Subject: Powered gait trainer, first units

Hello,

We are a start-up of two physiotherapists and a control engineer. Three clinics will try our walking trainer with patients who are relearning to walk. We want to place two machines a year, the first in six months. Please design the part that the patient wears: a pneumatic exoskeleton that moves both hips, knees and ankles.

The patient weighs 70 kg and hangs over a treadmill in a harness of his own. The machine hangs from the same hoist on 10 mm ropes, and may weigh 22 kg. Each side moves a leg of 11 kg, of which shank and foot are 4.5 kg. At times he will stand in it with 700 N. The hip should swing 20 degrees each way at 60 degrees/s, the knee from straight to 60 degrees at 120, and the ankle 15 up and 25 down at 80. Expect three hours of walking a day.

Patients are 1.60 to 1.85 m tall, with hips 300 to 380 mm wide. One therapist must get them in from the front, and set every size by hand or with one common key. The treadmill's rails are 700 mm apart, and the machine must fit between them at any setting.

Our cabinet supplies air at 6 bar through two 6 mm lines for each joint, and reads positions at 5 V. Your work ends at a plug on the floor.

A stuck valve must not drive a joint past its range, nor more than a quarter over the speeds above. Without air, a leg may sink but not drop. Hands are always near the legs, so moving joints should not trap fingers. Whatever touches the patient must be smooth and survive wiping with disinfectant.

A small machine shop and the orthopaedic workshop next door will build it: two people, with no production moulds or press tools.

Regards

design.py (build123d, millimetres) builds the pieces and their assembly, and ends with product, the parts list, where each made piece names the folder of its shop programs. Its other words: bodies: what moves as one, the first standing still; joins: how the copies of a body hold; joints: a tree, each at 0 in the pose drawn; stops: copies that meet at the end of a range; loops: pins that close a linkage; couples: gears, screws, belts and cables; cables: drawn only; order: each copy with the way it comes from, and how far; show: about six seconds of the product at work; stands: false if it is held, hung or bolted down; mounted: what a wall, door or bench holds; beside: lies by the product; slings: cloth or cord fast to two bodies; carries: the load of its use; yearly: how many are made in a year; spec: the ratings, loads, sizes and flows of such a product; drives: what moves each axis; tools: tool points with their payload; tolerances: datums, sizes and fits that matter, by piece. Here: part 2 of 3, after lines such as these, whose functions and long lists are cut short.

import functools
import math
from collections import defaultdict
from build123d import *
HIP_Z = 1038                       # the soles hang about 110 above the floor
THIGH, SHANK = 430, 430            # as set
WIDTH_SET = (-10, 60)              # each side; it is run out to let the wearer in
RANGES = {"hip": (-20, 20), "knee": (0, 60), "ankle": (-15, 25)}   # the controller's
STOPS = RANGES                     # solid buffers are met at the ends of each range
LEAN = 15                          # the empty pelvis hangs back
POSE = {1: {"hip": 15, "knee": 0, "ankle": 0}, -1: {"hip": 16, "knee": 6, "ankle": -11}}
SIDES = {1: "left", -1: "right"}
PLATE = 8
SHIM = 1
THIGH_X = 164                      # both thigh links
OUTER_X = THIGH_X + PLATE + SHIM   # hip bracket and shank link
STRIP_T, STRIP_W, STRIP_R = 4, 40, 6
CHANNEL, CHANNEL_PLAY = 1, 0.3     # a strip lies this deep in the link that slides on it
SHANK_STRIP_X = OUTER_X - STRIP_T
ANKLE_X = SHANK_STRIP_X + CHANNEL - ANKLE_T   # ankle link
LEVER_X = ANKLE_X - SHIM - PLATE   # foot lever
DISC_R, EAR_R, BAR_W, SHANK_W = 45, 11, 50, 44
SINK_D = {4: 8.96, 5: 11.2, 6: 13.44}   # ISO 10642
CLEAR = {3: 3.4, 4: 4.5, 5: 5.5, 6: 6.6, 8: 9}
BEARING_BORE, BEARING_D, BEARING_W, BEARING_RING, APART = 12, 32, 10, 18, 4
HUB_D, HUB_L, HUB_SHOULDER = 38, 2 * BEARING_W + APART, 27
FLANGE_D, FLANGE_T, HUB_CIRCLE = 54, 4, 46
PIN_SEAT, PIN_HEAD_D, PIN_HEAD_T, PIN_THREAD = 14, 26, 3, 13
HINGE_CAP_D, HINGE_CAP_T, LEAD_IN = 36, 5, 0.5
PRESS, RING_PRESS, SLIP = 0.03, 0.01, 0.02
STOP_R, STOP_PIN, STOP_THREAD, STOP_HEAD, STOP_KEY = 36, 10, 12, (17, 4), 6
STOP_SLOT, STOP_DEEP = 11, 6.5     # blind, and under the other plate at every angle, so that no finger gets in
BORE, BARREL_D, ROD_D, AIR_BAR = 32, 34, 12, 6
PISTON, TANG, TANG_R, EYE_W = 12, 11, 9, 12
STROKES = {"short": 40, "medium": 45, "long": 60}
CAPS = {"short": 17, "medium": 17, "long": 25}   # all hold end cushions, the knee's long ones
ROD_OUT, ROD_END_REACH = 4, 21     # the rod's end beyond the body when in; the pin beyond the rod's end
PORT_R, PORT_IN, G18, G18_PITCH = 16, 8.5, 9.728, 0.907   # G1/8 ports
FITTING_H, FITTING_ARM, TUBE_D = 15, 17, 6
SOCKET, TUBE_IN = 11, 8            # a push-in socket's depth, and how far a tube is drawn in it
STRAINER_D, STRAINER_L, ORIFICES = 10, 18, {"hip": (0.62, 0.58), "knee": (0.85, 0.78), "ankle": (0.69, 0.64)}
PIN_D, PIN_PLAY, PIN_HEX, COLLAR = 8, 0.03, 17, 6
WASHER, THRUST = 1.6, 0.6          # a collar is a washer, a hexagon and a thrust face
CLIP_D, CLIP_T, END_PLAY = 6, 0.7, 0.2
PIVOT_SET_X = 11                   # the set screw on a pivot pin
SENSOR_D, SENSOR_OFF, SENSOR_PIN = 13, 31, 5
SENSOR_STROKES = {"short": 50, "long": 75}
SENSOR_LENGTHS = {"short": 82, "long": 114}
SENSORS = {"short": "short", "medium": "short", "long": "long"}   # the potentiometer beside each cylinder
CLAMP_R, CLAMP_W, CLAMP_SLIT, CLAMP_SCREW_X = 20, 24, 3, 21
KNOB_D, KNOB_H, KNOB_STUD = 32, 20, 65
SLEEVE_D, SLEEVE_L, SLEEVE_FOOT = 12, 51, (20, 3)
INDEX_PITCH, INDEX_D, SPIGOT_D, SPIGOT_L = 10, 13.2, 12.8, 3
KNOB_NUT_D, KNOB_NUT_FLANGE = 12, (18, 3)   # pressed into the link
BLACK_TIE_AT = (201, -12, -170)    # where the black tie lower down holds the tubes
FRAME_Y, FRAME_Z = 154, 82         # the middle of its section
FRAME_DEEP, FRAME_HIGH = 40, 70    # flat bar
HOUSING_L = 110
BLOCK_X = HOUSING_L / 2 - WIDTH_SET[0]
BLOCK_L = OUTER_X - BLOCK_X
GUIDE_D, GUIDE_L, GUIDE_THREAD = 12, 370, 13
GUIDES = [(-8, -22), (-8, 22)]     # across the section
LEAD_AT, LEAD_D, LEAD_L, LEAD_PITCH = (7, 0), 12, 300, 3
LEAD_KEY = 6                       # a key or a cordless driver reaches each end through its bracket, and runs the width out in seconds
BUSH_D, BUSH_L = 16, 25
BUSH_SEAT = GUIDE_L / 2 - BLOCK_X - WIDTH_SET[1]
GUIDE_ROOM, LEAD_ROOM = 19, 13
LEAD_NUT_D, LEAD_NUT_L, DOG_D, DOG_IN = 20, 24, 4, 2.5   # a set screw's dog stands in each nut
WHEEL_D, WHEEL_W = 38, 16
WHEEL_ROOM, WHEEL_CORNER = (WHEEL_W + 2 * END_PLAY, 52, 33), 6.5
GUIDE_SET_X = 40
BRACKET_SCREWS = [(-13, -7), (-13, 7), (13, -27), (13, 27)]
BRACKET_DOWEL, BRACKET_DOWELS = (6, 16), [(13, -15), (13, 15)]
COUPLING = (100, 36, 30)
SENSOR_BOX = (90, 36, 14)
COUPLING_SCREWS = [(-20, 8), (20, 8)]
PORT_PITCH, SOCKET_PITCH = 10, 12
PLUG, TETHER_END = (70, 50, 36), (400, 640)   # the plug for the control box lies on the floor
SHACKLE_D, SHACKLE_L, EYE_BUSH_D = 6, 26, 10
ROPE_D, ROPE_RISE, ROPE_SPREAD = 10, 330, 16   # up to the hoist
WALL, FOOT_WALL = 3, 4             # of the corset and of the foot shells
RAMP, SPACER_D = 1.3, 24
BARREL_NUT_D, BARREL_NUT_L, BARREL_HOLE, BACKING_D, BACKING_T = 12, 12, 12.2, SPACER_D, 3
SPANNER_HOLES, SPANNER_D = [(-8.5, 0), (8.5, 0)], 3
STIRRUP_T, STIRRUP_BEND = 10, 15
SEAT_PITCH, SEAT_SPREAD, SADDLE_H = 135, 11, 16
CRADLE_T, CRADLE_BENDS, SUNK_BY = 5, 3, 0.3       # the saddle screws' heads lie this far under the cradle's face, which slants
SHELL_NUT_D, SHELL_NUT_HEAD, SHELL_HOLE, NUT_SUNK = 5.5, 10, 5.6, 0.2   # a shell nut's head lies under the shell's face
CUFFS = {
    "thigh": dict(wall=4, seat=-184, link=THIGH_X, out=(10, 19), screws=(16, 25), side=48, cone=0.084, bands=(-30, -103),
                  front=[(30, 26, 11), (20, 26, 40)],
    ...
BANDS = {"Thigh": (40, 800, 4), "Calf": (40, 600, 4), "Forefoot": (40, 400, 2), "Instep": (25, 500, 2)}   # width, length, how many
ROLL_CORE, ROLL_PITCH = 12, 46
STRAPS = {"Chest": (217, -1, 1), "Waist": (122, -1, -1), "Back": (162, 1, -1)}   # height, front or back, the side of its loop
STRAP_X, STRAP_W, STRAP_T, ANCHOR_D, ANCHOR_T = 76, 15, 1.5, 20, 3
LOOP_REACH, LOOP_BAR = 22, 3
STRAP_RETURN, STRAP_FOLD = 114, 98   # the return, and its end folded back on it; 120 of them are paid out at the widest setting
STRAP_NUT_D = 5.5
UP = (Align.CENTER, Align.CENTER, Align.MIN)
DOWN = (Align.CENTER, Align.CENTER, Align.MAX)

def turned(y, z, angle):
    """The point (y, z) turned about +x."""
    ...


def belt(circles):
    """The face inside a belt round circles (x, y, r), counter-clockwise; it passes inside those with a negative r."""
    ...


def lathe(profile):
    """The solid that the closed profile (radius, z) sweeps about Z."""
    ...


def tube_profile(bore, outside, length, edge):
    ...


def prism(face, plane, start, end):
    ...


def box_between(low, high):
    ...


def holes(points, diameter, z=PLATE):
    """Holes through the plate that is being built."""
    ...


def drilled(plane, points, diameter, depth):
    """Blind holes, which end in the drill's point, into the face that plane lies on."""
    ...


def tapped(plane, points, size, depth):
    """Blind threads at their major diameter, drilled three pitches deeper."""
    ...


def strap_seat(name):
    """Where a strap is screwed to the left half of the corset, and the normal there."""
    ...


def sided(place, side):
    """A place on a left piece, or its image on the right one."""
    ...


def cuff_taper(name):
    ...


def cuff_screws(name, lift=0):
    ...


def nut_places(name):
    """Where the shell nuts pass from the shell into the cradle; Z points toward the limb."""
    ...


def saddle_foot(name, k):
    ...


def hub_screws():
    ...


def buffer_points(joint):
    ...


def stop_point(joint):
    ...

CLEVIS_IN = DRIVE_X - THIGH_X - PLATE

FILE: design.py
def make_rear_housing():
    """Holds the two guides and the wheel of the width screw."""
    wide, high, deep = WHEEL_ROOM
    back = Plane((0, FRAME_DEEP / 2, 0), x_dir=(-1, 0, 0), z_dir=(0, 1, 0))
    with BuildPart() as housing:
        Box(HOUSING_L, FRAME_DEEP, FRAME_HIGH)
        with BuildSketch(back):
            RectangleRounded(wide, high, WHEEL_CORNER)
        extrude(amount=-deep, mode=Mode.SUBTRACT)
        with Locations(Plane.YZ.offset(HOUSING_L / 2)):
            with Locations(*GUIDES):
                Hole(GUIDE_D / 2 + SLIP / 2)
            with Locations(LEAD_AT):
                Hole(BUSH_D / 2)   # one bore for both bushes, which are pressed in flush
        with Locations(back), Locations(*[(way * GUIDE_SET_X, z) for way in (-1, 1) for _, z in GUIDES]):
            Cylinder(3, FRAME_DEEP / 2 - GUIDES[0][0], align=DOWN, mode=Mode.SUBTRACT)
        add(tapped(Plane((0, 0, -FRAME_HIGH / 2), x_dir=(-1, 0, 0), z_dir=(0, 0, -1)), COUPLING_SCREWS, 4, 9), mode=Mode.SUBTRACT)
    return housing.part


def make_end_block():
    """Slides on the guides."""
    inner, outer = Plane((0, 0, 0), x_dir=(0, 1, 0), z_dir=(-1, 0, 0)), Plane.YZ.offset(BLOCK_L)
    with BuildPart() as block:
        Box(BLOCK_L, FRAME_DEEP, FRAME_HIGH, align=(Align.MIN, Align.CENTER, Align.CENTER))
        with Locations(outer), Locations(*GUIDES):
            CounterBoreHole(BUSH_D / 2, GUIDE_ROOM / 2, BLOCK_L - BUSH_SEAT)
        with Locations(inner), Locations(LEAD_AT):
            CounterBoreHole(LEAD_ROOM / 2, (LEAD_NUT_D + SLIP) / 2, LEAD_NUT_L)
        add(drilled(outer, BRACKET_DOWELS, BRACKET_DOWEL[0], BRACKET_DOWEL[1] - PLATE + 3), mode=Mode.SUBTRACT)
        add(tapped(outer, BRACKET_SCREWS, 5, 14), mode=Mode.SUBTRACT)
        with Locations((LEAD_NUT_L / 2, LEAD_AT[0], 0)):
            Cylinder(3, FRAME_HIGH, align=UP, mode=Mode.SUBTRACT)
    return block.part


def make_guide():
    # Ground shafting, tapped at both ends
    with BuildPart() as guide:
        Cylinder(GUIDE_D / 2, GUIDE_L)
        chamfer(guide.edges().filter_by(GeomType.CIRCLE), LEAD_IN)
        for way in (-1, 1):
            add(tapped(Plane((0, 0, way * GUIDE_L / 2), z_dir=(0, 0, way)), [(0, 0)], 6, GUIDE_THREAD), mode=Mode.SUBTRACT)
    return guide.part


# ================================================================ turned pieces: profiles are (radius, z)
def revolved(profile):
    with BuildPart() as part:
        with BuildSketch(Plane.XZ):
            Polygon(*profile, align=None)
        revolve(axis=Axis.Z)
    return part.part


def hub_profile():
    """From the inner end. A shoulder stands between the two bearings."""
    seat, body, flange, shoulder, c = (BEARING_D - RING_PRESS) / 2, HUB_D / 2, FLANGE_D / 2, HUB_SHOULDER / 2, LEAD_IN
    spigot, top = body - SLIP / 2, PLATE + FLANGE_T
    return [(seat + c, 0), (spigot - c, 0), (spigot, c), (spigot, PLATE), (flange, PLATE), (flange, top - c), (flange - c, top), (body, top), (body, HUB_L - c), (body - c, HUB_L),
            (seat + c, HUB_L), (seat, HUB_L - c), (seat, HUB_L - BEARING_W), (shoulder, HUB_L - BEARING_W), (shoulder, BEARING_W), (seat, BEARING_W), (seat, c)]


def make_hinge_hub():
    with BuildPart() as hub:
        add(revolved(hub_profile()))
        holes(hub_screws(), CLEAR[4], HUB_L)
    return hub.part


PIN_END = PLATE + SHIM + HUB_L - 0.5   # short of the outer bearing's face, so that the cap clamps the inner rings


def pin_profile():
    """From under the head: a press seat in the plate and the bearings' journal."""
    head, seat, journal, step, c = PIN_HEAD_D / 2, (PIN_SEAT + PRESS) / 2, BEARING_BORE / 2, PLATE - END_PLAY, LEAD_IN
    return [(0, -PIN_HEAD_T), (head - c, -PIN_HEAD_T), (head, c - PIN_HEAD_T), (head, 0), (seat, 0), (seat, step - c), (seat - c, step), (journal, step),
            (journal, PIN_END - 1), (journal - 1, PIN_END), (0, PIN_END)]


def make_hinge_pin():
    with BuildPart() as pin:
        add(revolved(pin_profile()))
        add(tapped(Plane.XY.offset(PIN_END), [(0, 0)], 6, PIN_THREAD), mode=Mode.SUBTRACT)
    return pin.part


def ring_profile():
    """Its lands touch the inner rings only; its rim lies in the hub's shoulder, and keeps the bore in the pin's way."""
    bore, land, rim, c = BEARING_BORE / 2 + 0.3, BEARING_RING / 2, HUB_SHOULDER / 2 - 0.2, LEAD_IN
    return [(bore + c, 0), (land, 0), (land, c), (rim, c), (rim, APART - c), (land, APART - c), (land, APART), (bore + c, APART), (bore, APART - c), (bore, c)]


def make_hinge_ring():
    return revolved(ring_profile())


def cap_profile():
    hole, sink, land, rim = CLEAR[6] / 2, SINK_D[6] / 2, BEARING_RING / 2, HINGE_CAP_D / 2
    return [(hole, 0), (land, 0), (land, LEAD_IN), (rim, LEAD_IN), (rim, HINGE_CAP_T - 2), (rim - 2, HINGE_CAP_T), (sink, HINGE_CAP_T), (hole, HINGE_CAP_T - sink + hole)]


def make_hinge_cap():
    """Clamps the inner rings on the pin, and is smooth where the tubes pass."""
    return revolved(cap_profile())


STOP_TIP, STOP_RELIEF, STOP_SOCKET = PLATE + SHIM + STOP_DEEP - 0.5, 2, 3.5


def stop_profile():
    """From the plate's face: the head, a relief, the thread and the plain end that runs in the pocket."""
    head, high, thread, plain, c = STOP_HEAD[0] / 2, STOP_HEAD[1], STOP_THREAD / 2, STOP_PIN / 2, LEAD_IN
    return [(0, -STOP_TIP), (plain - c, -STOP_TIP), (plain, c - STOP_TIP), (plain, -PLATE), (thread, 1 - PLATE), (thread, -STOP_RELIEF), (plain, -STOP_RELIEF), (plain, 0), (head, 0),
            (head, high - 1), (head - 1, high), (0, high)]


def make_hinge_stop_pin():
    # Screwed home with thread lock
    with BuildPart() as pin:
        add(revolved(stop_profile()))
        add(drilled(Plane.XY.offset(STOP_HEAD[1]), [(0, 0)], STOP_KEY, STOP_SOCKET + 1), mode=Mode.SUBTRACT)
        with BuildSketch(Plane.XY.offset(STOP_HEAD[1])):
            RegularPolygon(STOP_KEY / 2 + 0.03, 6, major_radius=False)
        extrude(amount=-STOP_SOCKET, mode=Mode.SUBTRACT)
    return pin.part


def post_profile(collar, sensor=False):
    """From the plate's face: an M8 stud, its relief inside the washer, a hexagon, the journal and its clip groove; a sensor's pin goes on from there."""
    corner, journal, groove = PIN_HEX / math.sqrt(3) + 0.1, (PIN_D - PIN_PLAY) / 2, collar + EYE_W + END_PLAY
    end, tip = groove + CLIP_T + 2, collar + EYE_W / 2 + SENSOR_OFF + 5
    thin = (SENSOR_PIN - PIN_PLAY) / 2
    rest = [(thin, end), (thin, tip - LEAD_IN), (thin - LEAD_IN, tip), (0, tip)] if sensor else [(0, end)]
    return [(0, -PLATE), (3.2, -PLATE), (4, 0.8 - PLATE), (4, 0), (3.1, 0), (3.1, WASHER), (corner, WASHER), (corner, collar - THRUST), (6.5, collar - THRUST), (6.5, collar),
            (journal, collar), (journal, groove), (CLIP_D / 2, groove), (CLIP_D / 2, groove + CLIP_T + 0.05), (journal, groove + CLIP_T + 0.05), (journal, end - LEAD_IN), (journal - LEAD_IN, end), *rest]


def post(collar, sensor=False):
    with BuildPart() as part:
        with BuildSketch(Plane.XY.offset(-PLATE)):
            RegularPolygon(PIN_HEX / 2, 6, major_radius=False)
        extrude(amount=100)
        add(revolved(post_profile(collar, sensor)), mode=Mode.INTERSECT)
    return part.part


PIVOT_COLLAR = CLEVIS_IN - EYE_W / 2


def make_crank_pin():
    return post(COLLAR)


def make_sensor_crank_pin():
    return post(COLLAR, True)


def make_pivot_post():
    return post(PIVOT_COLLAR)


def spacer_profile(length, wall):
    """From the shell; the backing nut's barrel bottoms in it."""
    bore, socket, rim, deep, c = CLEAR[6] / 2, BARREL_HOLE / 2, SPACER_D / 2, BARREL_NUT_L - wall, LEAD_IN
    return [(socket, 0), (rim - c, 0), (rim, c), (rim, length - c), (rim - c, length), (bore, length), (bore, deep), (socket, deep)]


def make_spacer_13():
    return revolved(spacer_profile(13, FOOT_WALL))


def make_spacer_20():
    return revolved(spacer_profile(20, WALL))


def make_spacer_25():
    return revolved(spacer_profile(25, WALL))


def backing_profile():
    barrel, disc = BARREL_NUT_D / 2, BACKING_D / 2
    return [(3, -BACKING_T), (disc - 1.5, -BACKING_T), (disc, 1.5 - BACKING_T), (disc, 0), (barrel, 0), (barrel, BARREL_NUT_L - 0.3), (barrel - 0.3, BARREL_NUT_L), (3, BARREL_NUT_L)]


def make_backing_nut():
    # Spreads a shell screw's pull over the inside of the shell, and takes a pin spanner
    with BuildPart() as nut:
        add(revolved(backing_profile()))
        holes(SPANNER_HOLES, SPANNER_D, 0)
    return nut.part


def sleeve_profile():
    """From the strip's face: the spigot, the foot that clamps, and the stem up to the knob. It is bonded on the knob's stud."""
    bore, spigot, stem, (foot, thick), c = 8.1 / 2, SPIGOT_D / 2, SLEEVE_D / 2, SLEEVE_FOOT, LEAD_IN
    return [(bore, -SPIGOT_L), (spigot - c, -SPIGOT_L), (spigot, c - SPIGOT_L), (spigot, 0), (foot / 2, 0), (foot / 2, thick - c), (foot / 2 - c, thick), (stem, thick),
            (stem, SLEEVE_L - c), (stem - c, SLEEVE_L), (bore, SLEEVE_L)]


def make_knob_sleeve():
    return revolved(sleeve_profile())


def knob_nut_profile():
    """From the link's inner face; its barrel ends under the strip's bed."""
    barrel, (flange, thick), end, c = (KNOB_NUT_D + PRESS) / 2, KNOB_NUT_FLANGE, PLATE - CHANNEL - 0.5, LEAD_IN
    return [(4, -thick), (flange / 2 - 1, -thick), (flange / 2, 1 - thick), (flange / 2, 0), (barrel, 0), (barrel, end - c), (barrel - c, end), (4, end)]


def make_knob_nut():
    return revolved(knob_nut_profile())


def wheel_profile():
    return tube_profile(LEAD_D + SLIP, WHEEL_D, WHEEL_W, 1)


def make_width_wheel():
    # Knurled, with a set screw on the width screw's plain middle
    with BuildPart() as wheel:
        add(revolved(wheel_profile()))
        with Locations(Plane((0, 0, WHEEL_W / 2), z_dir=(1, 0, 0))):
            Cylinder(2.5, WHEEL_D, align=UP, mode=Mode.SUBTRACT)
    return wheel.part


# ================================================================ bought parts
def hexagon(across, low, high):
    return prism(Face(Wire.make_polygon([(*turned(across / math.sqrt(3), 0, 60 * k), 0) for k in range(6)])), Plane.XY, low, high)


def rod(diameter, start, end):
    way = Vector(end) - Vector(start)
    return Solid.make_cylinder(diameter / 2, way.length, Plane(start, z_dir=way))


def shank_profile(size, length):
    return [(0, -length), (size * 0.38, -length), (size / 2, size * 0.12 - length), (size / 2, 0)]


def cap_screw(size, length):
    head, key = {3: (5.5, 2.5), 4: (7, 3), 5: (8.5, 4), 8: (13, 6)}[size]
    return lathe(shank_profile(size, length) + [(head / 2, 0), (head / 2, 0.9 * size), (head / 2 - 0.1 * size, size), (0, size)]) - hexagon(key, 0.45 * size, size)


def button_screw(size, length):
    head, key = {4: (7.6, 2.5), 5: (9.5, 3), 6: (10.5, 4)}[size]
    high = 0.55 * size
    dome = [(head / 2, 0), (head / 2, 0.15 * high), (0.45 * head, 0.4 * high), (0.34 * head, 0.78 * high), (0.22 * head, high), (0, high)]
    return lathe(shank_profile(size, length) + dome) - hexagon(key, 0.4 * high, high)


def sunk_screw(size, length):
    return lathe(shank_profile(size, length)[:3] + [(size / 2, (size - SINK_D[size]) / 2), (SINK_D[size] / 2, 0), (0, 0)]) - hexagon(max(size - 2, 2.5), -0.42 * size, 0)


def set_screw(size, length):
    return lathe(shank_profile(size, length) + [(0, 0)]) - hexagon(size / 2, -size / 2, 0)


def dog_screw(length):
    """M6, with a dog point 3 long."""
    return lathe([(0, -length), (DOG_D / 2, -length), (DOG_D / 2, 3 - length), (3, 4 - length), (3, 0), (0, 0)]) - hexagon(3, -3, 0)


def ring(bore, outside, length):
    return lathe([(bore / 2, 0), (outside / 2, 0), (outside / 2, length), (bore / 2, length)])


def lock_nut():
    size, across, high, top = 6, 10, 5.2, 7
    return (hexagon(across, 0, high) + lathe([(0, high), (0.47 * across, high), (0.4 * across, top), (0, top)])) - rod(size, (0, 0, 0), (0, 0, top))


def jam_nut():
    return hexagon(13, 0, 4) - rod(8, (0, 0, 0), (0, 0, 4))


def dowel(size, length):
    r, c = size / 2, size / 10
    return lathe([(0, 0), (r - c, 0), (r, c), (r, length - c), (r - c, length), (0, length)])


def width_screw_bar():
    half = LEAD_L / 2
    return rod(LEAD_D, (0, 0, -half), (0, 0, half)) - [hexagon(LEAD_KEY, -half, LEAD_KEY - half), hexagon(LEAD_KEY, half - LEAD_KEY, half)]


def width_nut():
    """With the cross hole for its set screw's dog."""
    return ring(LEAD_D + 0.1, LEAD_NUT_D, LEAD_NUT_L) - rod(DOG_D + 0.05, (0, LEAD_NUT_D / 2 - DOG_IN, LEAD_NUT_L / 2), (0, LEAD_NUT_D, LEAD_NUT_L / 2))


def e_clip():
    return ring(CLIP_D, 12, CLIP_T) - box_between((0, -2.6, 0), (7, 2.6, CLIP_T))


def sleeve_nut():
    """M4, with a flat head that bears at z = 0."""
    r = STRAP_NUT_D / 2
    return lathe([(0, -1.5), (4, -1.5), (5, -1), (5, -0.25), (r, 0), (r, WALL + 2), (2, WALL + 2), (2, -0.5), (0, -0.5)])


def shell_nut():
    """M4, blind, with a countersunk head whose top is at z = 0. The screw's head seats on its barrel, so that no preload rests on plastic."""
    r, head, end = SHELL_NUT_D / 2, SHELL_NUT_HEAD / 2, NUT_SUNK - CUFFS["thigh"]["wall"] - CRADLE_T
    return lathe([(0, 0), (head, 0), (r, r - head), (r, end), (2, end), (2, -1.2), (0, -1.2)])


def band_roll(name):
    wide, long, _ = BANDS[name]
    return ring(ROLL_CORE, round(math.sqrt(ROLL_CORE ** 2 + 4 * long * STRAP_T / math.pi)), wide)


def outer_ring():
    """With its two seals, which lie 0.4 below its faces."""
    lip, land, outside, wide = BEARING_RING / 2 + 0.3, BEARING_D / 2 - 1.6, BEARING_D / 2, BEARING_W
    return lathe([(lip, 0.4), (land, 0.4), (land, 0), (outside, 0), (outside, wide), (land, wide), (land, wide - 0.4), (lip, wide - 0.4)])


def body_end(kind):
    return TANG + 2 * CAPS[kind] + PISTON + STROKES[kind]


def closed_length(kind):
    return body_end(kind) + ROD_OUT + ROD_END_REACH


def mid_length(kind):
    return closed_length(kind) + STROKES[kind] / 2


def port_heights(kind):
    return TANG + PORT_IN, body_end(kind) - PORT_IN


def cylinder_body(kind):
    """From its pivot along +z: tang, rear cap, barrel, and front cap with the rod's bush. Both ports face -y."""
    end, cap, r = body_end(kind), CAPS[kind], BARREL_D / 2
    seams = [p for z in (TANG + cap - 2, end - cap + 1) for p in ((r, z), (r - 0.4, z + 0.5), (r, z + 1))]
    body = lathe([(0, TANG), (r - 1, TANG), (r, TANG + 1), *seams, (r, end - 1), (r - 1, end), (ROD_D / 2 + 0.03, end), (ROD_D / 2 + 0.03, end - 6), (8, end - 6), (8, end - cap),
                  (BORE / 2, end - cap), (BORE / 2, TANG + cap), (8, TANG + cap), (8, TANG + 6), (0, TANG + 6)])
    body += rod(2 * TANG_R, (-EYE_W / 2, 0, 0), (EYE_W / 2, 0, 0)) + box_between((-EYE_W / 2, -TANG_R, 0), (EYE_W / 2, TANG_R, TANG))
    body -= rod(PIN_D + SLIP, (-EYE_W, 0, 0), (EYE_W, 0, 0))
    for z in port_heights(kind):
        body -= [rod(15, (0, -r - 1, z), (0, -PORT_R, z)), rod(G18, (0, -r, z), (0, 6.5 - PORT_R, z)), rod(4, (0, -r, z), (0, -7, z))]
    return body


def piston_rod(kind):
    """From the crank pin's centre along -z: the rod, tapped M8, and the piston with its seal and nut."""
    top, face = -ROD_END_REACH, TANG + CAPS[kind] + PISTON - closed_length(kind)
    piston, seal = BORE / 2 - 0.3, BORE / 2 - 0.02
    back = face - PISTON
    return lathe([(4, top), (4, top - 24), (0, top - 24), (0, back - 8), (3, back - 8), (3, back), (piston, back), (piston, back + 4), (seal, back + 5), (seal, face - 5), (piston, face - 4),
                  (piston, face), (ROD_D / 2, face), (ROD_D / 2, top)]) + hexagon(10, back - 5, back)


def rod_end():
    """Male, M8, with an 8 mm bore, along -z from the ball's centre."""
    eye = rod(22, (-4.5, 0, 0), (4.5, 0, 0)) + rod(13, (-EYE_W / 2, 0, 0), (EYE_W / 2, 0, 0)) + rod(8, (0, 0, -42), (0, 0, -8))
    return eye - rod(PIN_D + SLIP, (-EYE_W, 0, 0), (EYE_W, 0, 0))


def push_in(at, mouth):
    """What a socket for 6 mm tube takes away; its collet and seal grip the tube. at gives the points of its axis."""
    return [rod(TUBE_D + 0.1, at(mouth - SOCKET), at(mouth - TUBE_IN + 1)), rod(TUBE_D - SLIP, at(mouth - TUBE_IN + 1), at(mouth - 3)), rod(TUBE_D + 0.1, at(mouth - 3), at(mouth))]


def fitting(arms, orifice):
    """A swivelling push-in elbow or tee, G1/8 to 6 mm tube, with an orifice at the end of its thread; it seats at z = 0 and its arms run along x."""
    body = rod(G18, (0, 0, -5), (0, 0, 0)) + hexagon(13, 0, 5) + rod(10, (0, 0, 5), (0, 0, FITTING_H)) + rod(11, (-5.5, 0, FITTING_H), (5.5, 0, FITTING_H))
    for way in arms:
        at = lambda x: (way * x, 0, FITTING_H)
        body += [rod(11, at(0), at(FITTING_ARM - 3)), rod(8.5, at(FITTING_ARM - 3), at(FITTING_ARM - 1.5)), rod(11, at(FITTING_ARM - 1.5), at(FITTING_ARM))]
        body -= [*push_in(at, FITTING_ARM), rod(4, at(-2), at(FITTING_ARM - SOCKET))]
    return body - [rod(4.4, (0, 0, -4), (0, 0, FITTING_H)), rod(orifice, (0, 0, -5), (0, 0, -3))]


def strainer():
    """Along z from the mouth of the fitting that its stem is plugged into; the line goes into its own socket, and the mesh lies on a ledge between."""
    stem, r, end, hole = TUBE_D / 2, STRAINER_D / 2, STRAINER_L, 1.5
    body = lathe([(2, -SOCKET), (stem - LEAD_IN, -SOCKET), (stem, LEAD_IN - SOCKET), (stem, 1), (r, 2), (r, end - 3), (r - 1, end - 3), (r - 1, end - 1.5), (r, end - 1.5), (r, end),
                  (2, end), (2, 5), (hole, 5), (hole, 4), (2, 4)])
    return body - push_in(lambda z: (0, 0, z), end)


def sensor_back(kind):
    return body_end(kind) - SENSOR_LENGTHS[kind]


def sensor_body(kind):
    """A linear potentiometer, in the heights of the cylinder that it lies beside; its lead leaves toward -y."""
    end, back, r = body_end(kind), sensor_back(kind), SENSOR_D / 2
    body = lathe([(0, back), (r - 1, back), (r, back + 1), (r, end - 1), (r - 1, end), (2.03, end), (2.03, end - 8), (4.5, end - 8), (4.5, back + 12), (0, back + 12)])
    return body + rod(6, (0, 0, back + 6), (0, -r - 4, back + 6))


def sensor_rod(kind):
    """From its eye along -z, with the wiper's carrier."""
    back = sensor_back(kind) + 12 + (SENSOR_STROKES[kind] - STROKES[kind]) / 2 - closed_length(kind)
    bar = lathe([(0, back), (4.45, back), (4.45, back + 12), (2, back + 12), (2, -4), (0, -4)]) + rod(11, (-2.5, 0, 0), (2.5, 0, 0))
    return bar - rod(SENSOR_PIN + SLIP, (-3, 0, 0), (3, 0, 0))


def knob():
    """Fluted, with an M8 stud; it bears at z = 0."""
    grip = lathe([(0, 0), (9, 0), (9, 5), (KNOB_D / 2, 7), (KNOB_D / 2, KNOB_H - 2), (KNOB_D / 2 - 2, KNOB_H), (0, KNOB_H)])
    flutes = [Pos(*turned(KNOB_D / 2 + 1.5, 0, 45 * k)) * rod(8, (0, 0, 0), (0, 0, KNOB_H)) for k in range(8)]
    return (grip - flutes) + lathe(shank_profile(8, KNOB_STUD) + [(0, 0)])


BOW_R = PLATE / 2 + END_PLAY + SHACKLE_D / 2 + 1
SHACKLE_HALF = BOW_R + 3.5


def shackle_bow():
    """From its pin along +z, with the pin along x."""
    r = BOW_R
    with BuildPart() as bow:
        with BuildLine(Plane.XZ):
            Line((-r, 0), (-r, SHACKLE_L))
            ThreePointArc((-r, SHACKLE_L), (0, SHACKLE_L + r), (r, SHACKLE_L))
            Line((r, SHACKLE_L), (r, 0))
        with BuildSketch(Plane((-r, 0, 0))):
            Circle(SHACKLE_D / 2)
        sweep()
        add([rod(13, (way * (r - 4), 0, 0), (way * (r + 3.5), 0, 0)) for way in (-1, 1)])
        add(rod(SHACKLE_D + 0.3, (-20, 0, 0), (20, 0, 0)), mode=Mode.SUBTRACT)
    return bow.part


def suspension_rope():
    """A seizing closes its bight to an eye in the shackle's bow; both falls rise to the hoist."""
    crown, r = SHACKLE_L + BOW_R, (SHACKLE_D + ROPE_D) / 2
    fall = lambda way: [(0, way * r, crown), (ROPE_SPREAD / 4 + way * 4.5, way * 5, crown + 60), (ROPE_SPREAD + way * 5.5, way * 2, ROPE_RISE - 10), (ROPE_SPREAD + way * 5.5, way * 2, ROPE_RISE)]
    with BuildPart() as rope:
        with BuildLine():
            ThreePointArc((0, -r, crown), (0, 0, crown - r), (0, r, crown))
            for way in (-1, 1):
                Spline(*fall(way), tangents=((0, 0, 1), (0, 0, 1)))
        with BuildSketch(Plane(fall(1)[-1])):
            Circle(ROPE_D / 2)
        sweep()
        with BuildSketch(Plane.XY.offset(crown + 54)):
            add(belt([(*fall(way)[1][:2], ROPE_D / 2 + 1) for way in (-1, 1)]))
        extrude(amount=12)
    return rope.part


SPLIT_PIN_AT = SHACKLE_HALF + 8


def shackle_pin():
    """A bolt along z, with a cross hole beyond its nut."""
    bolt = hexagon(10, -SHACKLE_HALF - 4, -SHACKLE_HALF) + rod(SHACKLE_D, (0, 0, -SHACKLE_HALF), (0, 0, SPLIT_PIN_AT + 2.5))
    return bolt - rod(1.6, (-4, 0, SPLIT_PIN_AT), (4, 0, SPLIT_PIN_AT))


def split_pin():
    """Along x: its eye, its shank and its two legs, which are spread."""
    r = SHACKLE_D / 2
    eye = Pos(-r - 1.7, 0, -0.7) * ring(1.4, 3.2, 1.4)
    return eye + rod(1.4, (-r - 0.6, 0, 0), (r + 0.7, 0, 0)) + box_between((r + 0.1, -3, -0.7), (r + 0.8, 3, 0.7))


def tube_port(i, j):
    return (i - 1) * PORT_PITCH - 4, (j - 0.5) * PORT_PITCH


def tube_coupling():
    """Twelve push-in ports, six at each end; the tether's plug sits at the back."""
    long, deep, high = COUPLING
    block = Solid.make_box(long, deep, high, Plane((-long / 2, -deep / 2, -high / 2))) + rod(high, (0, deep / 2, 0), (0, deep / 2 + 24, 0))
    block -= [rod(TUBE_D + 0.1, (way * (long / 2 - 12), *tube_port(i, j)), (way * long / 2, *tube_port(i, j))) for way in (-1, 1) for i in range(3) for j in range(2)]
    return block - [rod(CLEAR[4], (x, y, -high), (x, y, high)) for x, y in COUPLING_SCREWS]


def sensor_box():
    """Six sockets, three at each end; the trunk cable's plug sits underneath."""
    long, deep, high = SENSOR_BOX
    block = Solid.make_box(long, deep, high, Plane((-long / 2, -deep / 2, -high / 2))) + rod(15, (0, 0, -high / 2), (0, 0, -high / 2 - 12))
    block += [rod(8, (way * long / 2, (i - 1) * SOCKET_PITCH, 0), (way * (long / 2 + 8), (i - 1) * SOCKET_PITCH, 0)) for way in (-1, 1) for i in range(3)]
    return block - [rod(CLEAR[4], (x, y, -high), (x, y, high)) for x, y in COUPLING_SCREWS]


def tether_plug():
    with BuildPart() as plug:
        Box(*PLUG)
        fillet(plug.edges().filter_by(Axis.X), 6)
    return plug.part


TIE_BORES, TIE_FOOT = {"Tube": 24, "Bundle": 32}, 3


def tube_tie(bore):
    """A cable tie on its screw mount, round the tubes that run along y."""
    centre = TIE_FOOT + bore / 2
    loop = rod(bore + 3, (0, -2.5, centre), (0, 2.5, centre)) + box_between((-6, -2.5, 0), (6, 14, TIE_FOOT))
    return loop - [rod(bore, (0, -3, centre), (0, 3, centre)), rod(CLEAR[4], (0, 8, 0), (0, 8, TIE_FOOT))]


def cable_tie():
    """Drawn tight round the shank link, its strip and the tubes."""
    x, y, _ = BLACK_TIE_AT
    corners = [(SHANK_STRIP_X, STRIP_W / 2), (OUTER_X, SHANK_W / 2), (OUTER_X + PLATE, SHANK_W / 2)]
    circles = [(u, -v, 0) for u, v in corners] + [(x, y, 7.5)] + [(u, v, 0) for u, v in reversed(corners)]
    inner, outer = (belt([(u, v, r + grow) for u, v, r in circles]) for grow in (0, 1.2))
    return prism((outer - inner).face(), Plane.XY, -2.5, 2.5) + box_between((x + 8, y - 2.5, -3.5), (x + 13, y + 2.5, 3.5))


def strap_frame(name, side):
    """On the corset at a strap's screw; X runs along the strap, toward the wearer's middle."""
    point, normal = strap_seat(name)
    normal = Vector(side * normal.X, normal.Y, normal.Z)
    return Plane((side * point.X, point.Y, point.Z), x_dir=Vector(-side, 0, 0) + normal * (side * normal.X), z_dir=normal)


LOOP_HIGH = STRAP_T + 0.1 + LOOP_BAR / 2


def strap(name):
    """Hook-and-loop webbing, from its screw across the gap, back round the loop's bar, and folded over once more; in the pelvis's coordinates."""
    side, t, inner = STRAPS[name][2], STRAP_T, LOOP_BAR / 2 + 0.1
    fixed, looped = strap_frame(name, -side), strap_frame(name, side)
    plane = Plane(fixed.origin, x_dir=(side, 0, 0), z_dir=fixed.x_dir.cross(fixed.z_dir))
    at = lambda frame, x, z: tuple(plane.to_local_coords(frame.from_local_coords((x, 0, z))))[:2]
    x, y = at(looped, LOOP_REACH, LOOP_HIGH)
    low, start = y - inner - t, at(fixed, 1, 0)
    knee = low * start[0] / start[1]
    fold = x - STRAP_RETURN
    layers = [(*at(fixed, -ANCHOR_D / 2 + 2, 0), 0), (knee, low, 0), (x - 16, low, 0), (x - 16, low + 2 * t, 0), (fold + STRAP_FOLD - 3, low + 2 * t, 0), (fold + STRAP_FOLD - 3, low + 3 * t, 0),
              (fold + t / 2, low + 3 * t, 0), (fold, low + 2.5 * t, 0), (fold, low + t, 0),
              (knee - t * math.tan(math.atan2(start[1], start[0]) / 2), low + t, 0), (*at(fixed, -ANCHOR_D / 2 + 2, t), 0)]
    band = prism(Face(Wire.make_polygon(layers)), plane, -STRAP_W / 2, STRAP_W / 2) + prism(belt([(x - 20, low + t, t), (x, y, t + inner)]), plane, -STRAP_W / 2, STRAP_W / 2)
    return band - [prism(belt([(x - 12, low + t + 0.3, 0.3), (x, y, inner)]), plane, -STRAP_W, STRAP_W), fixed * rod(STRAP_NUT_D + 0.2, (0, 0, -1), (0, 0, 2 * t))]


def strap_loop():
    """A chafe, as orthotists buy it: a round tab for the screw, and a frame with a bar."""
    half, low, high = STRAP_W / 2 + 0.5, LOOP_HIGH - LOOP_BAR / 2 - 0.2, LOOP_HIGH + LOOP_BAR / 2 + 0.2
    tab = lathe([(0, 0.15), (3.5, 0.15), (ANCHOR_D / 2, 1), (ANCHOR_D / 2, ANCHOR_T), (0, ANCHOR_T)])
    frame = box_between((5, -half - 2.5, low), (LOOP_REACH + 2, half + 2.5, high)) - box_between((LOOP_REACH - 7, -half, 0), (LOOP_REACH + 3, half, 2 * high))
    return (tab + frame + rod(LOOP_BAR, *((LOOP_REACH, way * (half + 1), LOOP_HIGH) for way in (-1, 1)))) - rod(STRAP_NUT_D + 0.2, (0, 0, 0), (0, 0, ANCHOR_T))


# ================================================================ where each copy stands, on which body, and how it goes in
PELVIS = Pos(0, 0, HIP_Z) * Rot(-LEAN, 0, 0)
places, bodies, joins, order = defaultdict(list), defaultdict(list, frame=[]), [], []
joints, loops, stops, drives, couples, cables = [], [], [], [], [], []


def copy(piece, place, body):
    places[piece].append(place)
    bodies[body].append(name := f"{piece}-{len(places[piece])}")
    return name


def point(frame, *at):
    return [round(v, 4) for v in (frame * Pos(*at)).position]


def heading(frame, *way):
    return [round(v, 6) for v in ((frame * Pos(*way)).position - frame.position).normalized()]


def put(copies, way=None, travel=0):
    step = {"put": copies if isinstance(copies, list) else [copies]}
    return step | {"from": way, "travel": travel} if way else step


def group(name, steps, way, travel):
    return [{"group": name, "steps": steps}, put("@" + name, way, travel)]


def across(side, x, y=0, z=0, way=1):
    """A place on a leg whose Z points outward (way 1) or inward, and whose Y points up."""
    return Location(Plane((side * x, y, z), x_dir=(0, side * way, 0), z_dir=(side * way, 0, 0)))


def flat(side, x, thick=PLATE):
    """The place of a flat piece that serves both legs the same way round."""
    return across(1, x if side > 0 else -x - thick)


def leg_frames(side):
    thigh = PELVIS * Rot(POSE[side]["hip"], 0, 0)
    knee = thigh * Pos(0, 0, -THIGH)
    shank = knee * Rot(POSE[side]["knee"], 0, 0)
    ankle = shank * Pos(0, 0, -SHANK)
    return thigh, knee, shank, ankle, ankle * Rot(POSE[side]["ankle"], 0, 0)


def fit_hub(side, frame, x, plate, body, pin_frame, pin_body):
    """The hub on the plate whose inner face is at x, with its bearings."""
    out, inward = [side, 0, 0], [-side, 0, 0]
    hub = copy("Hinge hub", frame * across(side, x), body)
    bearings = []
    for at in (x, x + BEARING_W + APART):
        bearings.append([copy("Hinge bearing outer ring", frame * across(side, at), body), copy("Hinge bearing inner ring", pin_frame * across(side, at), pin_body)])
        joins.append([bearings[-1][0], hub, "press"])
    spacer = copy("Hinge ring", pin_frame * across(side, x + BEARING_W), pin_body)
    screws = [copy("Hub screw, thread lock", frame * across(side, x + PLATE + FLANGE_T, y, z), body) for y, z in hub_screws()]
    steps = [put(hub), put(bearings[0], inward, 15), put(spacer, out, 20), put(bearings[1], out, 15)]
    return [*group(f"hub on {plate}", steps, out, 25), put(screws, out, 20)]


def fit_pin(side, frame, x, plate, body):
    """The pin in the plate whose inner face is at x; then the steps that lock it in its hub."""
    out, outer = [side, 0, 0], x + PLATE + SHIM + HUB_L
    pin, shim = copy("Hinge pin", frame * across(side, x), body), copy("Hinge shim", frame * across(side, x + PLATE), body)
    joins.append([pin, plate, "press"])
    cap, screw = copy("Hinge cap", frame * across(side, outer), body), copy("Cap screw, thread lock", frame * across(side, outer + HINGE_CAP_T), body)
    return [put(pin, [-side, 0, 0], 50), put(shim, out, 45)], [put(cap, out, 20), put(screw, out, 20)]


def fit_stop(joint, side, pin_frame, pin_body, frame, plate, body):
    """The step for the stop pin, and the step for the two buffers in the pocket of the other plate."""
    head, floor, way = (LEVER_X, ANKLE_X + STOP_DEEP, -1) if joint == "ankle" else (OUTER_X + PLATE, THIGH_X + PLATE - STOP_DEEP, 1)
    pin = copy("Hinge stop pin", pin_frame * across(side, head, *stop_point(joint), way), pin_body)
    buffers = [copy("Hinge stop buffer", frame * across(side, floor, y, z, way), body) for y, z in buffer_points(joint)]
    joins.extend([buffer, plate, "press"] for buffer in buffers)
    met = buffers[::-1] if joint == "hip" else buffers   # at the hip the pocket turns, and not the pin
    stops.extend({"joint": f"{SIDES[side]} {joint}", "at": end - POSE[side][joint], "between": [pin, buffer]} for end, buffer in zip(STOPS[joint], met))
    return put(pin, [side * way, 0, 0], 25), put(buffers, [side * way, 0, 0], 15)


def fit_post(piece, side, frame, x, at, body):
    """The steps that set a crank pin or pivot post on the face at x, with thread lock, and the step for its clip."""
    collar = PIVOT_COLLAR if piece == "Pivot post" else COLLAR
    washer, pin = (copy(part, frame * across(side, x, *at), body) for part in ("Pin washer", piece))
    clip_at = frame * across(side, x + collar + EYE_W + END_PLAY + 0.025, *at) * Rot(0, 0, 0 if at[0] * side < 0 else 180)
    clip = copy("Pin clip", clip_at, body)
    joins.append([clip, pin, "snap"])
    return [put(washer, [side, 0, 0], 10), put(pin, [side, 0, 0], 15)], put(clip, heading(clip_at, -1, 0, 0), 15)

def lock_pivot(block_at, body):
    """The set screw that holds a pivot pin in its clevis or fork."""
    return put(copy("Pivot set screw", block_at * Pos(PIVOT_SET_X, -PIN_D / 2 - 6, 0) * Rot(90, 0, 0), body), heading(block_at, 0, -1, 0), 12)


def fit_shell(piece, place, side, frame, body, seats, x, wall):
    """A corset half or foot shell on the plate whose inner face is at x; one of the foot's seats lies on the stirrup, without a spacer.

    Returns the shell, the steps that build it up aside, and the step that fastens it."""
    shell, out, inward = copy(piece, frame * place, body), [side, 0, 0], [-side, 0, 0]
    spacers = [copy(f"Spacer {off} mm", frame * across(side, x - off, y, z), body) for y, z, off, _ in seats if off > STIRRUP_T]
    nuts = [copy("Backing nut", frame * across(side, x - off - wall, y, z), body) for y, z, off, _ in seats]
    screws = [copy(f"Shell screw {length} mm, nylon patch", frame * across(side, x + PLATE, y, z), body) for y, z, _, length in seats]
    return shell, [put(shell), put(nuts, inward, 15), put(spacers, out, 10)], put(screws, out, 45)


def fit_cuff(name, side, frame, body):
    """The steps that screw a thigh or calf cradle to its link, and then the shell into the cradle, where it covers those screws."""
    c, hand, inward = CUFFS[name], SIDES[side], [-side, 0, 0]
    at = frame * across(side, c["link"] - c["out"][0], 0, c["seat"], -1) * Rot(-cuff_taper(name), 0, 0)
    shell, support = copy(f"{hand.capitalize()} {name} shell", at, body), copy(f"{hand.capitalize()} {name} cradle", at * Pos(0, 0, -CRADLE_T), body)
    saddles = [copy(f"{which} {name} saddle", frame * across(side, c["link"] - saddle_foot(name, k), 0, c["seat"] - k * SEAT_PITCH, -1), body) for k, which in enumerate(("Upper", "Lower"))]
    sunk = [copy(f"Sunk saddle screw {c['screws'][k // 2]} mm, nylon patch", frame * across(side, c["link"] - c["out"][k // 2] + SUNK_BY, y, z, -1), body) for k, (y, z) in enumerate(cuff_screws(name))]
    seats = [at * sided(place, side) for place in nut_places(name)]
    nuts = [put(copy("Shell nut", seat * Pos(0, 0, c["wall"] - NUT_SUNK), body)) | {"path": [[12 * v for v in heading(seat, 0, 0, 1)], [260 * v for v in heading(at, 0, 1, 0)]]} for seat in seats]
    screws = [put(copy("Cradle screw, nylon patch", seat * Pos(0, 0, -CRADLE_T) * Rot(180, 0, 0), body), heading(seat, 0, 0, -1), 10) for seat in seats]
    return [put(saddles, inward, 10), put(support, inward, 20), put(sunk, inward, 35), put(shell, heading(at, 1 * side, 0, 1), 60), *nuts, *screws]


def fit_cylinder(name, side, kind, x, link, pivot, lever, crank, joint, tee, sensor):
    """A cylinder from the pivot on the link to the crank pin on the lever; link and lever are (frame, body).

    Returns its place, its body and rod, and the steps that build it."""
    def span(angle):
        """Length and direction from pivot to pin, with the joint turned on by angle."""
        turn = lever[0] * Rot(-angle if joint == "hip" else angle, 0, 0)
        way = (turn * Pos(side * x, *crank)).position - (link[0] * Pos(side * x, *pivot)).position
        return way.length, way.normalized()
    length, way = span(0)
    place = Location(Plane((link[0] * Pos(side * x, *pivot)).position, x_dir=(math.copysign(1, way.Z), 0, 0), z_dir=way))
    outward, tip = side * math.copysign(1, way.Z), place * Pos(0, 0, length)
    low, high = (end - POSE[side][joint] for end in RANGES[joint])
    swept = [span(low + (high - low) * k / 20) for k in range(21)]
    swings = [math.degrees(math.asin(way.cross(other).X)) for _, other in swept]
    barrel, piston, size = f"{name} cylinder", f"{name} rod", kind.capitalize()
    stroke = [min(reach for reach, _ in swept) - length, max(reach for reach, _ in swept) - length]
    joints.append({"name": f"{name} swing", "type": "hinge", "on": link[1], "moves": barrel, "at": point(place, 0, 0, 0), "axis": [1, 0, 0], "range": [min(swings), max(swings)]})
    joints.append({"name": f"{name} stroke", "type": "slide", "on": barrel, "moves": piston, "at": point(tip, 0, 0, 0), "axis": list(way), "range": stroke})
    loops.append({"between": [piston, lever[1]], "at": point(tip, 0, 0, 0), "axis": [1, 0, 0]})
    pair = [copy(f"{size} cylinder", place, barrel), copy(f"{size} piston rod", tip, piston)]
    eye = [put(copy("Rod end", tip, piston)), put(copy("Jam nut", tip * Pos(0, 0, -ROD_END_REACH), piston), list(-way), 30)]
    steps = [put(pair)]
    if sensor:
        beside, wiper = Pos(outward * SENSOR_OFF, 0, 0), f"{name} wiper"
        joints.append({"name": f"{name} sensor", "type": "slide", "on": barrel, "moves": wiper, "at": point(tip * beside, 0, 0, 0), "axis": list(way), "range": stroke})
        loops.append({"between": [wiper, lever[1]], "at": point(tip * beside, 0, 0, 0), "axis": [1, 0, 0]})
        scale = SENSORS[kind]
        sensor_at = place * beside * Pos(0, 0, mid_length(kind) - mid_length(scale))
        unit = [copy(f"{scale.capitalize()} potentiometer", sensor_at, barrel), copy(f"{scale.capitalize()} potentiometer rod", tip * beside, wiper)]
        leads[side, joint] = (barrel, sensor_at * Pos(0, -SENSOR_D / 2 - 4, sensor_back(scale) + 6))
        screws = []
        for z in (TANG + CAPS[kind] + 8, body_end(kind) - CAPS[kind] - 8):
            at = place * Pos(0, 0, z) * Rot(0, 0 if outward > 0 else 180, 0)
            clamp = copy("Sensor clamp", at * Pos(0, 0, -PLATE / 2), barrel)
            screws.append(copy("Clamp screw", at * Pos(CLAMP_SCREW_X, -CLAMP_W / 2, 0) * Rot(90, 0, 0), barrel))
            joins.extend([[clamp, pair[0], "clamp"], [clamp, unit[0], "clamp"]])
            steps.append(put(clamp, list(way), 160))
        steps += [put(unit, list(-way), 170), put(screws, heading(place, 0, -1, 0), 30)]
    steps += group(f"{name} rod end", eye, list(way), 30)
    mouths = []
    for z, upper, orifice in zip(port_heights(kind), (way.Z < 0, way.Z > 0), ORIFICES[joint]):
        up = Vector(0, 0, math.copysign(1, way.Z))
        tilt = math.radians(FITTING_TILT[joint][0 if pivot[0] < 0 else 1][0 if upper else 1])
        at = place * Location(Plane((0, -PORT_R, z), x_dir=up * math.cos(tilt) + Vector(outward, 0, 0) * math.sin(tilt), z_dir=(0, -1, 0)))
        piece = "Tee" if tee and upper else "Elbow"
        steps.append(put(joined := copy(f"{piece} {orifice} mm", at, barrel), heading(place, 0, -1, 0), 10))
        fed = upper or not tee
        if fed:
            # A pair's strainer lies ahead of the tee, and serves both orifices of the line.
            plug = copy("Strainer", at * Pos(FITTING_ARM, 0, FITTING_H) * Rot(0, 90, 0), barrel)
            joins.append([plug, joined, "press"])
            steps.append(put(plug, heading(at, 1, 0, 0), 15))
        mouths.append((at, fed))
        if name.startswith("left") and sensor:
            chamber = TANG + CAPS[kind] - 1 if z < body_end(kind) / 2 else body_end(kind) - CAPS[kind] + 1
            flows.append({"of": "air", "bar": AIR_BAR, "in": point(at, FITTING_ARM + STRAINER_L * fed - 2, 0, FITTING_H), "out": point(place, 0, 7, chamber), "bore": orifice})
    fittings[name] = (barrel, *(mouths if way.Z < 0 else mouths[::-1]))
    return place, pair, steps


# The upper and the lower fitting of the front and of the rear cylinder point this far outward of straight up.
FITTING_TILT = {"hip": ((10, 60), (25, 50)), "knee": ((10, 35), (15, 35)), "ankle": ((15, 30),)}
fittings, leads, flows = {}, {}, []

# ---------------------------------------------------------------- rear frame
FRAME = PELVIS * Pos(0, FRAME_Y, FRAME_Z)
BACK, UNDER = heading(FRAME, 0, 1, 0), heading(FRAME, 0, 0, -1)
COUPLING_AT = FRAME * Pos(0, 0, -(FRAME_HIGH + COUPLING[2]) / 2)
SENSOR_BOX_AT = COUPLING_AT * Pos(0, 0, -(COUPLING[2] + SENSOR_BOX[2]) / 2)
housing = copy("Rear housing", FRAME, "frame")
guides = [copy("Guide", FRAME * across(1, 0, y, z), "frame") for y, z in GUIDES]
width_screw = copy("Width screw", FRAME * across(1, 0, *LEAD_AT), "width screw")
lead_bushes = {side: copy("Guide bush", FRAME * across(side, HOUSING_L / 2 - BUSH_L, *LEAD_AT), "frame") for side in SIDES}
joins += [[bush, housing, "press"] for bush in lead_bushes.values()]
width_nuts = {side: copy("Width nut", FRAME * across(side, BLOCK_X, *LEAD_AT) * Rot(0, 0, 0 if side > 0 else 180), f"{hand} pelvis") for side, hand in SIDES.items()}
order += [
    put(housing), *(put(bush, [side, 0, 0], 30) for side, bush in lead_bushes.items()), put(guides, [1, 0, 0], 250),
    put([copy("Set screw", FRAME * Pos(way * GUIDE_SET_X, y + GUIDE_D / 2 + 20, z) * Rot(-90, 0, 0), "frame") for way in (-1, 1) for y, z in GUIDES], BACK, 30),
    put(copy("Width wheel", FRAME * across(1, -WHEEL_W / 2, *LEAD_AT), "width screw"), BACK, 45), put(width_screw, [1, 0, 0], 220),
    put(copy("Wheel set screw", FRAME * Pos(0, LEAD_AT[0] + LEAD_D / 2 + 12, 0) * Rot(-90, 0, 0), "width screw"), BACK, 20),
    # Both nuts are spun on equally far before the blocks slide over them.
    *(put(nut, [side, 0, 0], 90) | {"lead": -side * LEAD_PITCH, "at": point(FRAME, 0, *LEAD_AT)} for side, nut in width_nuts.items()),
    put(copy("Tube coupling", COUPLING_AT, "frame"), UNDER, 20), put(copy("Sensor box", SENSOR_BOX_AT, "frame"), UNDER, 20),
    put([copy("Coupling screw", SENSOR_BOX_AT * Pos(x, y, -SENSOR_BOX[2] / 2) * Rot(180, 0, 0), "frame") for x, y in COUPLING_SCREWS], UNDER, 60),
]
joints.append({"name": "width", "type": "hinge", "on": "frame", "moves": "width screw", "at": point(FRAME, 0, *LEAD_AT), "axis": [1, 0, 0],
               "range": [360 * end / LEAD_PITCH for end in WIDTH_SET], "holds_by": [width_screw, "Width nut-1"]})

# ---------------------------------------------------------------- the legs, from the hip down
mounted, strap_steps, pad_steps, black_ties = [], [], [], []
